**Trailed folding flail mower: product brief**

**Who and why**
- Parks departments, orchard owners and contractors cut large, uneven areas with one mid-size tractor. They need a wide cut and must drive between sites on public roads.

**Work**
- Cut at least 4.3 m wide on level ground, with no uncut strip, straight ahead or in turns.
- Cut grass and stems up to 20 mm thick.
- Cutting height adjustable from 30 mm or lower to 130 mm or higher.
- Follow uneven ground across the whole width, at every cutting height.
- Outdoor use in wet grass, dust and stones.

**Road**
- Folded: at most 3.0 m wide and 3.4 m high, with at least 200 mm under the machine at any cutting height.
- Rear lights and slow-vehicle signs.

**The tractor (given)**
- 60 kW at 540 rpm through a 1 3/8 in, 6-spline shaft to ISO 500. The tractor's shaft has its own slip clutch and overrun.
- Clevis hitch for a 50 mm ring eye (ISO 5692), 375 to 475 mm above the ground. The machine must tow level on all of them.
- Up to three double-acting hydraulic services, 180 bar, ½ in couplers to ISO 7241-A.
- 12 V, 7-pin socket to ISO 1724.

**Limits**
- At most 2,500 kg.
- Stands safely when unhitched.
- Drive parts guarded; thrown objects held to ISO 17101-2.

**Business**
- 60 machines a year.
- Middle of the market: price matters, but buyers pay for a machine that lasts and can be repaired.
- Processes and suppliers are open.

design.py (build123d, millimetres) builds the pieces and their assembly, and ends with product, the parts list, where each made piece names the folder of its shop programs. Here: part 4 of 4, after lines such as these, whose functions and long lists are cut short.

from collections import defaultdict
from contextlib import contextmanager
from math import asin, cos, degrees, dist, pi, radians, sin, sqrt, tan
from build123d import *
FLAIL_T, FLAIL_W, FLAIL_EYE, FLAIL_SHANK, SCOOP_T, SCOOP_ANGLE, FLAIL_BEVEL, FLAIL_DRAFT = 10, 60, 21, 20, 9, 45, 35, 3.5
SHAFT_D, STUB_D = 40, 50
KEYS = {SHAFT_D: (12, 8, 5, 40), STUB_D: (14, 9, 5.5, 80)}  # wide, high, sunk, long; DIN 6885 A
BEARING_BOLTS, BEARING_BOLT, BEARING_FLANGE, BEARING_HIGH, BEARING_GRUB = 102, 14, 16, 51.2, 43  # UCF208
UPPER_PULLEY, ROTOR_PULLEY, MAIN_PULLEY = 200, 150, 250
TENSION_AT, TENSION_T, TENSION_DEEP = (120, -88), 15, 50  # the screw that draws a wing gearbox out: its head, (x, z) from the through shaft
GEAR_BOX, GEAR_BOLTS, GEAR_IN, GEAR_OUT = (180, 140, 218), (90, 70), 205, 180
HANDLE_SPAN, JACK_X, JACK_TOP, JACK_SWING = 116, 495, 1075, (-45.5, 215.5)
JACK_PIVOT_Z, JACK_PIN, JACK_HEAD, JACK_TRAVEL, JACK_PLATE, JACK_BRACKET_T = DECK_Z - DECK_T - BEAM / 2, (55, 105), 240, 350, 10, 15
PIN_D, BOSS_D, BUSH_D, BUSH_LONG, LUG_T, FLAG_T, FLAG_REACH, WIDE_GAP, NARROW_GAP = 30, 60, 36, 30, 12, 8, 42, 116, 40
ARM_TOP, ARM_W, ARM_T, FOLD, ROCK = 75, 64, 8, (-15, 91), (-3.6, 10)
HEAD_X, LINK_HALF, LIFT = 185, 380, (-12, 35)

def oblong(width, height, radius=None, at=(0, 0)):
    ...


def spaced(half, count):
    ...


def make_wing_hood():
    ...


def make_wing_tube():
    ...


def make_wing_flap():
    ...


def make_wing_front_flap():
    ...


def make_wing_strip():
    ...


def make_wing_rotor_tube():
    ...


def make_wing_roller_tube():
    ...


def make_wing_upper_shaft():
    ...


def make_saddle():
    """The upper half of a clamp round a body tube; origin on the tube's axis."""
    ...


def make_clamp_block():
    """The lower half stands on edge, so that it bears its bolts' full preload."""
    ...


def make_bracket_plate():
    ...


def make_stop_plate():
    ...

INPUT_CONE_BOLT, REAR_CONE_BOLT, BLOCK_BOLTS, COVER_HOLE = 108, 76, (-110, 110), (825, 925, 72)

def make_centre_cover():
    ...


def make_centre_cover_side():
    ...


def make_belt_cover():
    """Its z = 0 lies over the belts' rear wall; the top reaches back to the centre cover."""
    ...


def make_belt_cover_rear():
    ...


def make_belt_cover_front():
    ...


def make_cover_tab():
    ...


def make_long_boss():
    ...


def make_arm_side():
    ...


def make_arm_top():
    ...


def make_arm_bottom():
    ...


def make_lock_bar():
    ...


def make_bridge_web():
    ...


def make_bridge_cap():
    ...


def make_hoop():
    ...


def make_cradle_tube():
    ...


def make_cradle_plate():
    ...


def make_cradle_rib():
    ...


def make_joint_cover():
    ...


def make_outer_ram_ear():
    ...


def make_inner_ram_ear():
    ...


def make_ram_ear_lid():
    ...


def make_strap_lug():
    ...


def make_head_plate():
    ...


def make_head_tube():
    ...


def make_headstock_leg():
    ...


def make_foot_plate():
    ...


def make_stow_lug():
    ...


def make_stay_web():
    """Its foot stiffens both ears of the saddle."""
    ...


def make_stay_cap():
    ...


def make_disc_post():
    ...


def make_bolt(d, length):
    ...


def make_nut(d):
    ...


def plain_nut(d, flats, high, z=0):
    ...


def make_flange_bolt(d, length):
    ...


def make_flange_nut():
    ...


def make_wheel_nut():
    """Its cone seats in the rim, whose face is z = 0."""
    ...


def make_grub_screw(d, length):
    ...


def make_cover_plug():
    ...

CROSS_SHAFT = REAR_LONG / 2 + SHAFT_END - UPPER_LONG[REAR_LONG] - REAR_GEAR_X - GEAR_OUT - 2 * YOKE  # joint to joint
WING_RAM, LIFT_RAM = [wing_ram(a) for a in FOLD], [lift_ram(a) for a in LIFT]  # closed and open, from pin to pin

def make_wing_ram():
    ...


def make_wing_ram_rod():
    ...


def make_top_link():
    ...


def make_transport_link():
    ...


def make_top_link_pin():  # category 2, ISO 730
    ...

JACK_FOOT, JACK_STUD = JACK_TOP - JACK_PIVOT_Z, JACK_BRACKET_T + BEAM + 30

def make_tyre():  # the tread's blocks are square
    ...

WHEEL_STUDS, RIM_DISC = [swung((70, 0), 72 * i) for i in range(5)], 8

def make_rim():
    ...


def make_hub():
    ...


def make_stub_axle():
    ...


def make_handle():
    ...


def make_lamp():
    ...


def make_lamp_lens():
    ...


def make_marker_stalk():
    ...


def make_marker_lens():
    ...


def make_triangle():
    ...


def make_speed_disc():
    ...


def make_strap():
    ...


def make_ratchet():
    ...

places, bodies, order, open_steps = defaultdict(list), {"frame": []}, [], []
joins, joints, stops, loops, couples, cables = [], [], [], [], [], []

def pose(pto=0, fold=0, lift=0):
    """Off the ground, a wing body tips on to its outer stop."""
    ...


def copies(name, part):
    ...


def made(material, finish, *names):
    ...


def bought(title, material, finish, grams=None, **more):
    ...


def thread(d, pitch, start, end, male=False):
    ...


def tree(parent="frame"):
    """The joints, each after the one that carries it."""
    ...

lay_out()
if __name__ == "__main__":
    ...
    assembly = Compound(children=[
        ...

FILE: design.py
        *copies("Handle", make_handle()),  # Handle
        *copies("Saddle", make_saddle()),  # Saddle
        *copies("Clamp block", make_clamp_block()),  # Clamp block
        *copies("Head tube", make_head_tube()),  # Head tube
        *copies("Head plate", make_head_plate()),  # Head plate
        *copies("Headstock leg", make_headstock_leg()),  # Headstock leg
        *copies("Foot plate", make_foot_plate()),  # Foot plate
        *copies("Stow lug", make_stow_lug()),  # Stow lug
        *copies("Transport link", make_transport_link()),  # Transport link
        *copies("Top link pin", make_top_link_pin()),  # Top link pin
        *copies("Stay cap", make_stay_cap()),  # Stay cap
        *copies("Stay web", make_stay_web()),  # Stay web
        *copies("Disc post", make_disc_post()),  # Disc post
        *copies("Triangle", make_triangle()),  # Triangle
        *copies("Speed disc", make_speed_disc()),  # Speed disc
        *copies("Lamp", make_lamp()),  # Lamp
        *copies("Lamp lens", make_lamp_lens()),  # Lamp lens
        *copies("Marker stalk", make_marker_stalk()),  # Marker stalk
        *copies("Marker lens", make_marker_lens()),  # Marker lens
        *copies("Top link", make_top_link()),  # Top link
        *copies("Centre cover", make_centre_cover()),  # Centre cover
        *copies("Centre cover side", make_centre_cover_side()),  # Centre cover side
        *copies("Cover plug", make_cover_plug()),  # Cover plug
        *copies("Belt cover", make_belt_cover()),  # Belt cover
        *copies("Belt cover rear", make_belt_cover_rear()),  # Belt cover rear
        *copies("Belt cover front", make_belt_cover_front()),  # Belt cover front
        *copies("Cover tab", make_cover_tab()),  # Cover tab
        *copies("Cradle tube", make_cradle_tube()),  # Cradle tube
        *copies("Cradle plate", make_cradle_plate()),  # Cradle plate
        *copies("Cradle rib", make_cradle_rib()),  # Cradle rib
        *copies("Hoop", make_hoop()),  # Hoop
        *copies("Arm side", make_arm_side()),  # Arm side
        *copies("Arm top", make_arm_top()),  # Arm top
        *copies("Arm bottom", make_arm_bottom()),  # Arm bottom
        *copies("Long boss", make_long_boss()),  # Long boss
        *copies("Lock bar", make_lock_bar()),  # Lock bar
        *copies("Bridge web", make_bridge_web()),  # Bridge web
        *copies("Bridge cap", make_bridge_cap()),  # Bridge cap
        *copies("Joint cover", make_joint_cover()),  # Joint cover
        *copies("Inner ram ear", make_inner_ram_ear()),  # Inner ram ear
        *copies("Outer ram ear", make_outer_ram_ear()),  # Outer ram ear
        *copies("Ram ear lid", make_ram_ear_lid()),  # Ram ear lid
        *copies("Strap lug", make_strap_lug()),  # Strap lug
        *copies("Wing ram", make_wing_ram()),  # Wing ram
        *copies("Wing ram rod", make_wing_ram_rod()),  # Wing ram rod
        *copies("Strap", make_strap()),  # Strap
        *copies("Ratchet", make_ratchet()),  # Ratchet
        *copies("Wing hood", make_wing_hood()),  # Wing hood
        *copies("Wing tube", make_wing_tube()),  # Wing tube
        *copies("Wing rotor tube", make_wing_rotor_tube()),  # Wing rotor tube
        *copies("Wing flap", make_wing_flap()),  # Wing flap
        *copies("Wing front flap", make_wing_front_flap()),  # Wing front flap
        *copies("Wing upper shaft", make_wing_upper_shaft()),  # Wing upper shaft
        *copies("Wing strip", make_wing_strip()),  # Wing strip
        *copies("Wing roller tube", make_wing_roller_tube()),  # Wing roller tube
        *copies("Bracket plate", make_bracket_plate()),  # Bracket plate
        *copies("Stop plate", make_stop_plate()),  # Stop plate
        *copies("Stub axle", make_stub_axle()),  # Stub axle
        *copies("Hub", make_hub()),  # Hub
        *copies("Rim", make_rim()),  # Rim
        *copies("Tyre", make_tyre()),  # Tyre
        *copies("Wheel nut", make_wheel_nut()),  # Wheel nut
        *copies("Bolt M8x12", make_bolt(8, 12)),  # Bolt M8x12
        *copies("Bolt M8x16", make_bolt(8, 16)),  # Bolt M8x16
        *copies("Bolt M8x20", make_bolt(8, 20)),  # Bolt M8x20
        *copies("Bolt M8x40", make_bolt(8, 40)),  # Bolt M8x40
        *copies("Bolt M8x50", make_bolt(8, 50)),  # Bolt M8x50
        *copies("Bolt M10x20", make_bolt(10, 20)),  # Bolt M10x20
        *copies("Bolt M10x30", make_bolt(10, 30)),  # Bolt M10x30
        *copies("Bolt M12x30", make_bolt(12, 30)),  # Bolt M12x30
        *copies("Bolt M12x35", make_bolt(12, 35)),  # Bolt M12x35
        *copies("Bolt M12x40", make_bolt(12, 40)),  # Bolt M12x40
        *copies("Bolt M12x65", make_bolt(12, 65)),  # Bolt M12x65
        *copies("Bolt M16x35", make_bolt(16, 35)),  # Bolt M16x35
        *copies("Bolt M16x40", make_bolt(16, 40)),  # Bolt M16x40
        *copies("Bolt M16x45", make_bolt(16, 45)),  # Bolt M16x45
        *copies("Bolt M20x110", make_bolt(20, 110)),  # Bolt M20x110
        *copies("Flange bolt M12x35", make_flange_bolt(12, 35)),  # Flange bolt M12x35
        *copies("Flange bolt M14x45", make_flange_bolt(14, 45)),  # Flange bolt M14x45
        *copies("Flange bolt M14x50", make_flange_bolt(14, 50)),  # Flange bolt M14x50
        *copies("Flange nut M14", make_flange_nut()),  # Flange nut M14
        *copies("Grub screw M8x6", make_grub_screw(8, 6)),  # Grub screw M8x6
        *copies("Thin nut M12", plain_nut(12, 18, 6)),  # Thin nut M12
        *copies("Nut M8", make_nut(8)),  # Nut M8
        *copies("Nut M10", make_nut(10)),  # Nut M10
        *copies("Nut M12", make_nut(12)),  # Nut M12
        *copies("Nut M16", make_nut(16)),  # Nut M16
        *copies("Nut M20", make_nut(20)),  # Nut M20
    ])

    GREEN, GREY, ZINC = "#1d6b34 paint", "#38393e paint", "zinc steel"
    S355, S235, PTO_SHAFT = "structural steel S355", "mild steel S235", "telescopic cardan shaft with shields, category 4, balanced for 2000 rpm, clamp yokes 1 3/8 in 6 splines"
    GEARBOX, UCF, BALLS = "right-angle gearbox 1:3, 30 kW, through shaft 1 3/8 in 6 splines, with shaft cap", "regreasable ball bearing in a square four-bolt housing, bore 40, bolts 102 apart", "self-aligning ball bearing 2207-2RS"
    WING_CYLINDER, LIFT_CYLINDER = (f"hydraulic cylinder 63/35 x {out - closed:.0f}, eye ends for 30 mm pins, 180 bar, with elbows and a lock valve" for closed, out in (WING_RAM, LIFT_RAM))
    WHEEL, AXLE, LAMP_UNIT, MARKER = "wheel with turf tyre 28 x 13.50-12, 1400 kg", "flanged stub axle with five-stud hub, 1500 kg", "LED rear lamp 12 V 6 W", "LED marker lamp on a stalk 12 V 1 W"
    STRAP, JACK = "ratchet strap 50 mm with bolt-on ends, 2500 daN", f"side-wind screw jack with swivel plate, 600 kg, travel {JACK_TRAVEL}"
    inserts = lambda *points: [thread(8, 1.25, (*p, 0), (*p, 16)) for p in points]
    product = {
        "name": "Trailed folding flail mower",
        "yearly": 60,
        "pieces": {
            **made(S355, GREEN, "Wing hood", "Rear hood", "Drive end plate", "Idle end plate", "Wing tube", "Rear tube", "Rib", "Liner pad", "Bearing stand", "Lifter block", "Gearbox pad", "Guard rail", "Guard post", "Guard tab", "Guard end"),
            **made(S235, GREEN, "Skid carrier", "Bearing plate", "Centre cover", "Centre cover side", "Belt cover", "Belt cover rear", "Belt cover front", "Cover tab"),
            **made(S355, GREY, "Wing rotor tube", "Rear rotor tube", "Rotor disc", "Drive stub", "Idle stub", "Rotor lug", "Shank lug", "Wing roller tube", "Rear roller tube", "Roller end", "Roller adjuster",
                   "Bracket plate", "Stop plate", "Deck", "Chassis web", "Cross plate", "Tension lug", "Coupler hanger", "Guide foot", "Axle beam", "Front beam", "Apron rib", "Arm lug", "Ram lug", "Ram gusset", "Link lug", "Lift lug", "Tower plate", "Cheek plate",
                   "Front stand", "Stand rib", "Axle flange", "Chain lug", "Clamp block", "Jack bracket", "Long boss", "Short boss", "Drawbar top", "Drawbar bottom", "Drawbar flange", "Nose rib", "Drawbar lug", "Arm side", "Arm top", "Arm bottom",
                   "Cradle tube", "Cradle plate", "Cradle rib", "Lock bar", "Bridge web", "Bridge cap", "Hoop", "Ram ear lid", "Strap lug", "Lower link", "Cross tube", "Tie tube", "Lift lever", "Head plate", "Head tube",
                   "Headstock leg", "Foot plate", "Stow lug", "Stay web"),
            **made(S235, GREY, "Shaft guard", "Belt guard band", "Belt guard face", "Wing strip", "Rear strip", "Saddle", "Lamp bracket", "Rear stand", "Chock holder", "Notch plate",
                   "Drawbar side", "Joint cover", "Outer ram ear", "Inner ram ear", "Stay cap", "Disc post"),
            **made(S355, ZINC, "Pin flag", "Roller washer", "Shaft rest", "Rest boss"),
            **made("steel C45", ZINC, "Wing upper shaft", "Rear upper shaft", "Roller stub"),
            **made("alloy steel 42CrMo4", ZINC, "Centre shaft", "Long pin", "Short pin", "Lift pin"),  # from bar that is sold quenched and tempered
            **made("alloy steel 42CrMo4", GREY, "Hose guide"),
            **made("alloy steel 42CrMo4", "black paint", "Flail"),
            **made("wear steel 450 HB", GREEN, "Skid"),
            **made("rubber", "#4a4642 rubber", "Wing flap", "Rear flap", "Wing front flap", "Rear front flap"),
            **{name: {"bought": name.replace(word, standard)} for word, standard in (("Bolt", "ISO4017"), ("Nut", "ISO10511"), ("Thin nut", "ISO4035"), ("Grub screw", "ISO4026")) for name in places if name.startswith(word)},
            "Eye screw": {"bought": "ISO4762 M16x45"},
            "Skid screw": {"bought": "ISO10642 M10x30"},
            **{f"Flange bolt M{d}x{length}": bought(f"hexagon flange bolt M{d} x {length}, class 8.8, DIN 6921", "steel", ZINC, threads=[thread(d, pitch, (0, 0, 0), (0, 0, -length), True)])
               for d, pitch, length in ((12, 1.75, 35), (14, 2, 45), (14, 2, 50))},
            "Flange nut M14": bought("prevailing torque flange nut M14, class 8, DIN 6927", "steel", ZINC, threads=[thread(14, 2, (0, 0, 0), (0, 0, 16))]),
            "Wheel nut": bought("wheel nut M16 x 1.5 with a cone seat, class 10", "steel", ZINC, threads=[thread(16, 1.5, (0, 0, -4), (0, 0, 14))]),
            "Grease nipple": bought("cone-head lubricating nipple M6", "steel", ZINC, threads=[thread(6, 1, (0, 0, 0), (0, 0, -6), True)]),
            "Flail bolt": bought(f"shouldered flail bolt M12 with a hardened shank of {FLAIL_SHANK}, class 10.9", "hardened steel", ZINC, threads=[thread(12, 1.75, (0, 0, -3), (0, 0, -25), True)]),
            "Flail nut": bought("all-metal prevailing torque nut M12, class 10, ISO 7042", "steel", ZINC, threads=[thread(12, 1.75, (0, 0, 0), (0, 0, 12))]),
            **{name: bought("round-ended key {0} x {1} x {3}, DIN 6885 A".format(*KEYS[d]), "steel C45", "bright steel") for name, d in (("Short key", SHAFT_D), ("Long key", STUB_D))},
            "Upper pulley": bought(f"balanced V-pulley SPB {UPPER_PULLEY} x 3 with slit taper clamp bush 2517, bore {SHAFT_D}", "cast iron", "blackened steel", 7000),
            "Rotor pulley": bought(f"balanced V-pulley SPB {ROTOR_PULLEY} x 3 with slit taper clamp bush 2517, bore {SHAFT_D}", "cast iron", "blackened steel", 4800),
            "Input pulley": bought(f"balanced V-pulley SPB {MAIN_PULLEY} x 6 with slit taper clamp bush 3535, bore {STUB_D}", "cast iron", "blackened steel", 23000),
            "Output pulley": bought(f"balanced V-pulley SPB {MAIN_PULLEY} x 3 with slit taper clamp bush 3020, 1 3/8 in 6 splines", "cast iron", "blackened steel", 12000),
            "Bush": bought(f"filament-wound plain bush {PIN_D} x {BUSH_D} x {BUSH_LONG}, self-lubricating", "glass-fibre epoxy", "black plastic", 17),
            "Weld nut": bought("weld nut M12 to DIN 929, unplated", "steel", GREEN, threads=[thread(12, 1.75, (0, 0, 0), (0, 0, 10))]),
            "Lock bolt": bought("self-locking bolt M12 x 30 with a serrated flange, class 10.9", "steel", ZINC, threads=[thread(12, 1.75, (0, 0, 0), (0, 0, -30), True)]),
            "Guard sleeve": bought("PTO guard cone 176 x 175, neck 90, with band clip", "HDPE", "#2e2f33 plastic"),
            "Cover plug": bought("blanking plug for a hole of 72", "LDPE", "black plastic"),
            "Grommet": bought("hose grommet 46 in a hole of 56", "rubber EPDM", "black rubber"),
            "Bearing housing": bought(UCF, "cast iron", "green paint", 1620),
            "Bearing insert": bought(UCF, "bearing steel 100Cr6", "bright steel", 280, threads=[thread(8, 1.25, (20, 0, BEARING_GRUB), (26, 0, BEARING_GRUB))]),
            "Roller bearing outer": bought(BALLS, "bearing steel 100Cr6", "bright steel", 240),
            "Roller bearing inner": bought(BALLS, "bearing steel 100Cr6", "bright steel", 160),
            "Roller seal": bought("shaft seal 45 x 72 x 8 with dust lip, DIN 3760 AS", "rubber NBR", "black rubber"),
            "Rotor belt": bought("banded cogged V-belt 3/XPB 1340", "rubber", "black rubber", 1100),
            "Main belt": bought("banded cogged V-belt 3/XPB 1650", "rubber", "black rubber", 1300),
            "Gearbox": bought(GEARBOX, "aluminium", GREY, 11000, threads=[
                *[thread(12, 1.75, (*p, -GEAR_BOX[2] / 2), (*p, 26 - GEAR_BOX[2] / 2)) for p in oblong(*GEAR_BOLTS)],
                thread(12, 1.75, (GEAR_BOX[0] / 2, 0, TENSION_AT[1]), (GEAR_BOX[0] / 2 - TENSION_DEEP, 0, TENSION_AT[1])),
                *[thread(8, 1.25, (0, GEAR_BOX[1] / 2, z), (0, GEAR_BOX[1] / 2 - 20, z)) for z in spaced(REAR_CONE_BOLT + 14, 2)]]),
            "Gearbox input": bought(GEARBOX, "case-hardened steel", "bright steel", 5000),
            "Gearbox output": bought(GEARBOX, "case-hardened steel", "bright steel", 1100),
            "Shaft cap": bought(GEARBOX, "PP", "#e3d92a plastic", 100),
            "Cross shaft": bought(f"cardan shaft, {CROSS_SHAFT:g} between its joints, balanced for 2000 rpm, clamp yokes 1 3/8 in 6 splines", "steel", "black paint", 7000),
            "Yoke": bought(PTO_SHAFT, "forged steel", "black paint", 1500),
            "Cross": bought(PTO_SHAFT, "case-hardened steel", "bright steel", 500),
            "Wing outer half": bought(PTO_SHAFT, "steel", "#2e2f33 plastic", 5500),
            "Rear outer half": bought(PTO_SHAFT, "steel", "#2e2f33 plastic", 5500),
            "Inner half": bought(PTO_SHAFT, "steel", "#2e2f33 plastic", 5500),
            "Input cone": bought("PTO guard cone 290 x 345", "HDPE", "#2e2f33 plastic"),
            "Rear cone": bought("PTO guard cone 220 x 200", "HDPE", "#2e2f33 plastic"),
            "Wing ram": bought(WING_CYLINDER, "steel", GREY, 8000),
            "Wing ram rod": bought(WING_CYLINDER, "steel, hard chromed", "chrome", 5500),
            "Lift ram": bought(LIFT_CYLINDER, "steel", GREY, 5000),
            "Lift ram rod": bought(LIFT_CYLINDER, "steel, hard chromed", "chrome", 3500),
            "Drawbar link": bought("threaded link with ball ends for 30 mm pins and lock nut", "steel", ZINC, 4000),
            "Top link": bought("top link, category 2, with tommy bar and lock nut", "steel", ZINC, 3500),
            "Transport link": bought("threaded link 270 to 350, category 2, with lock nut", "steel", ZINC, 2200),
            "Top link pin": bought("top link pin, category 2, 25.4 x 90", "steel", ZINC),
            "Chock pin": bought("hitch pin 20 x 210", "steel", ZINC),
            "Jack pin": bought("hitch pin 20 x 40 with handle and ball detent", "steel", ZINC),
            "Jack tube": bought(JACK, "steel", ZINC, 7500, threads=[thread(20, 2.5, (0, 32 - JACK_STUD, 0), (0, -JACK_STUD, 0), True)]),
            "Jack leg": bought(JACK, "steel", ZINC, 4500),
            "Linch pin": bought("linch pin 8 with ring clip", "spring steel", ZINC),
            "Tyre": bought(WHEEL, "rubber", "#262626 rubber", 19000),
            "Rim": bought(WHEEL, "steel", "black paint", 10000),
            "Hub": bought(AXLE, "cast iron", GREY, 6000, threads=[thread(16, 1.5, (*p, 0), (*p, 32), True) for p in WHEEL_STUDS]),
            "Stub axle": bought(AXLE, "steel", GREY),
            "Towing eye": bought("flanged towing eye, bore 50, ISO 5692", "forged steel", "#55565a paint"),
            "Wear pad": bought("towing eye wear pad 50", "PA6", "black plastic"),
            "Handle": bought("bow handle 116, M8", "PA6-GF30", "black plastic", threads=[thread(8, 1.25, (x, 0, 0), (x, 0, 22)) for x in spaced(HANDLE_SPAN / 2, 2)]),
            "Tube plug": bought("tube plug 60 x 60", "LDPE", "#38393e plastic", 25),
            "Chock": bought("wheel chock", "HDPE", "black plastic", 900),
            "Lamp": bought(LAMP_UNIT, "ABS", "white plastic", 400, threads=inserts((-30, 0), (30, 0))),
            "Lamp lens": bought(LAMP_UNIT, "acrylic", "#e0907a plastic", 150),
            "Marker stalk": bought(MARKER, "PA6", "#38393e plastic", 120),
            "Marker lens": bought(MARKER, "acrylic", "#d8d8dc plastic", 60),
            "Triangle": bought("slow moving vehicle emblem, ECE 69", "aluminium", "#f59a45 paint"),
            "Speed disc": bought("speed disc 200", "aluminium", "white paint", 300, threads=inserts((0, -30), (0, 30))),
            "Strap": bought(STRAP, "polyester", "black plastic", 200),
            "Ratchet": bought(STRAP, "steel", ZINC, 1000),
            "Coupler block": bought("bulkhead block with six couplers 1/2 in ISO 7241-A and a 7-pin socket ISO 1724, 12 V", "aluminium", ZINC, 3500),
        },
        "bodies": bodies, "joins": joins, "joints": tree(), "stops": stops, "loops": loops, "couples": couples, "cables": cables, "order": order,
        "stands": False, "mounted": ["Towing eye-1"],  # in the tractor's clevis; wheels and rollers stand on the ground
        "show": [{"move": pose(120), "seconds": 1.5, "steady": True}, {"move": pose(255, 45), "seconds": 1.5, "steady": True},
                 {"move": pose(255, 45, LIFT[1]), "seconds": 1}, {"move": pose(255, FOLD[1], LIFT[1]), "seconds": 2.5}, {"light": True, "seconds": 0.5}],
        "spec": {"size": [5120, None, None], "grams": 2200000, "volts": 12, "loads": [{"joint": "pto", "newton_metres": 1060}]},  # 60 kW at 540 rpm; the tractor's shaft has the slip clutch and overrun
    }
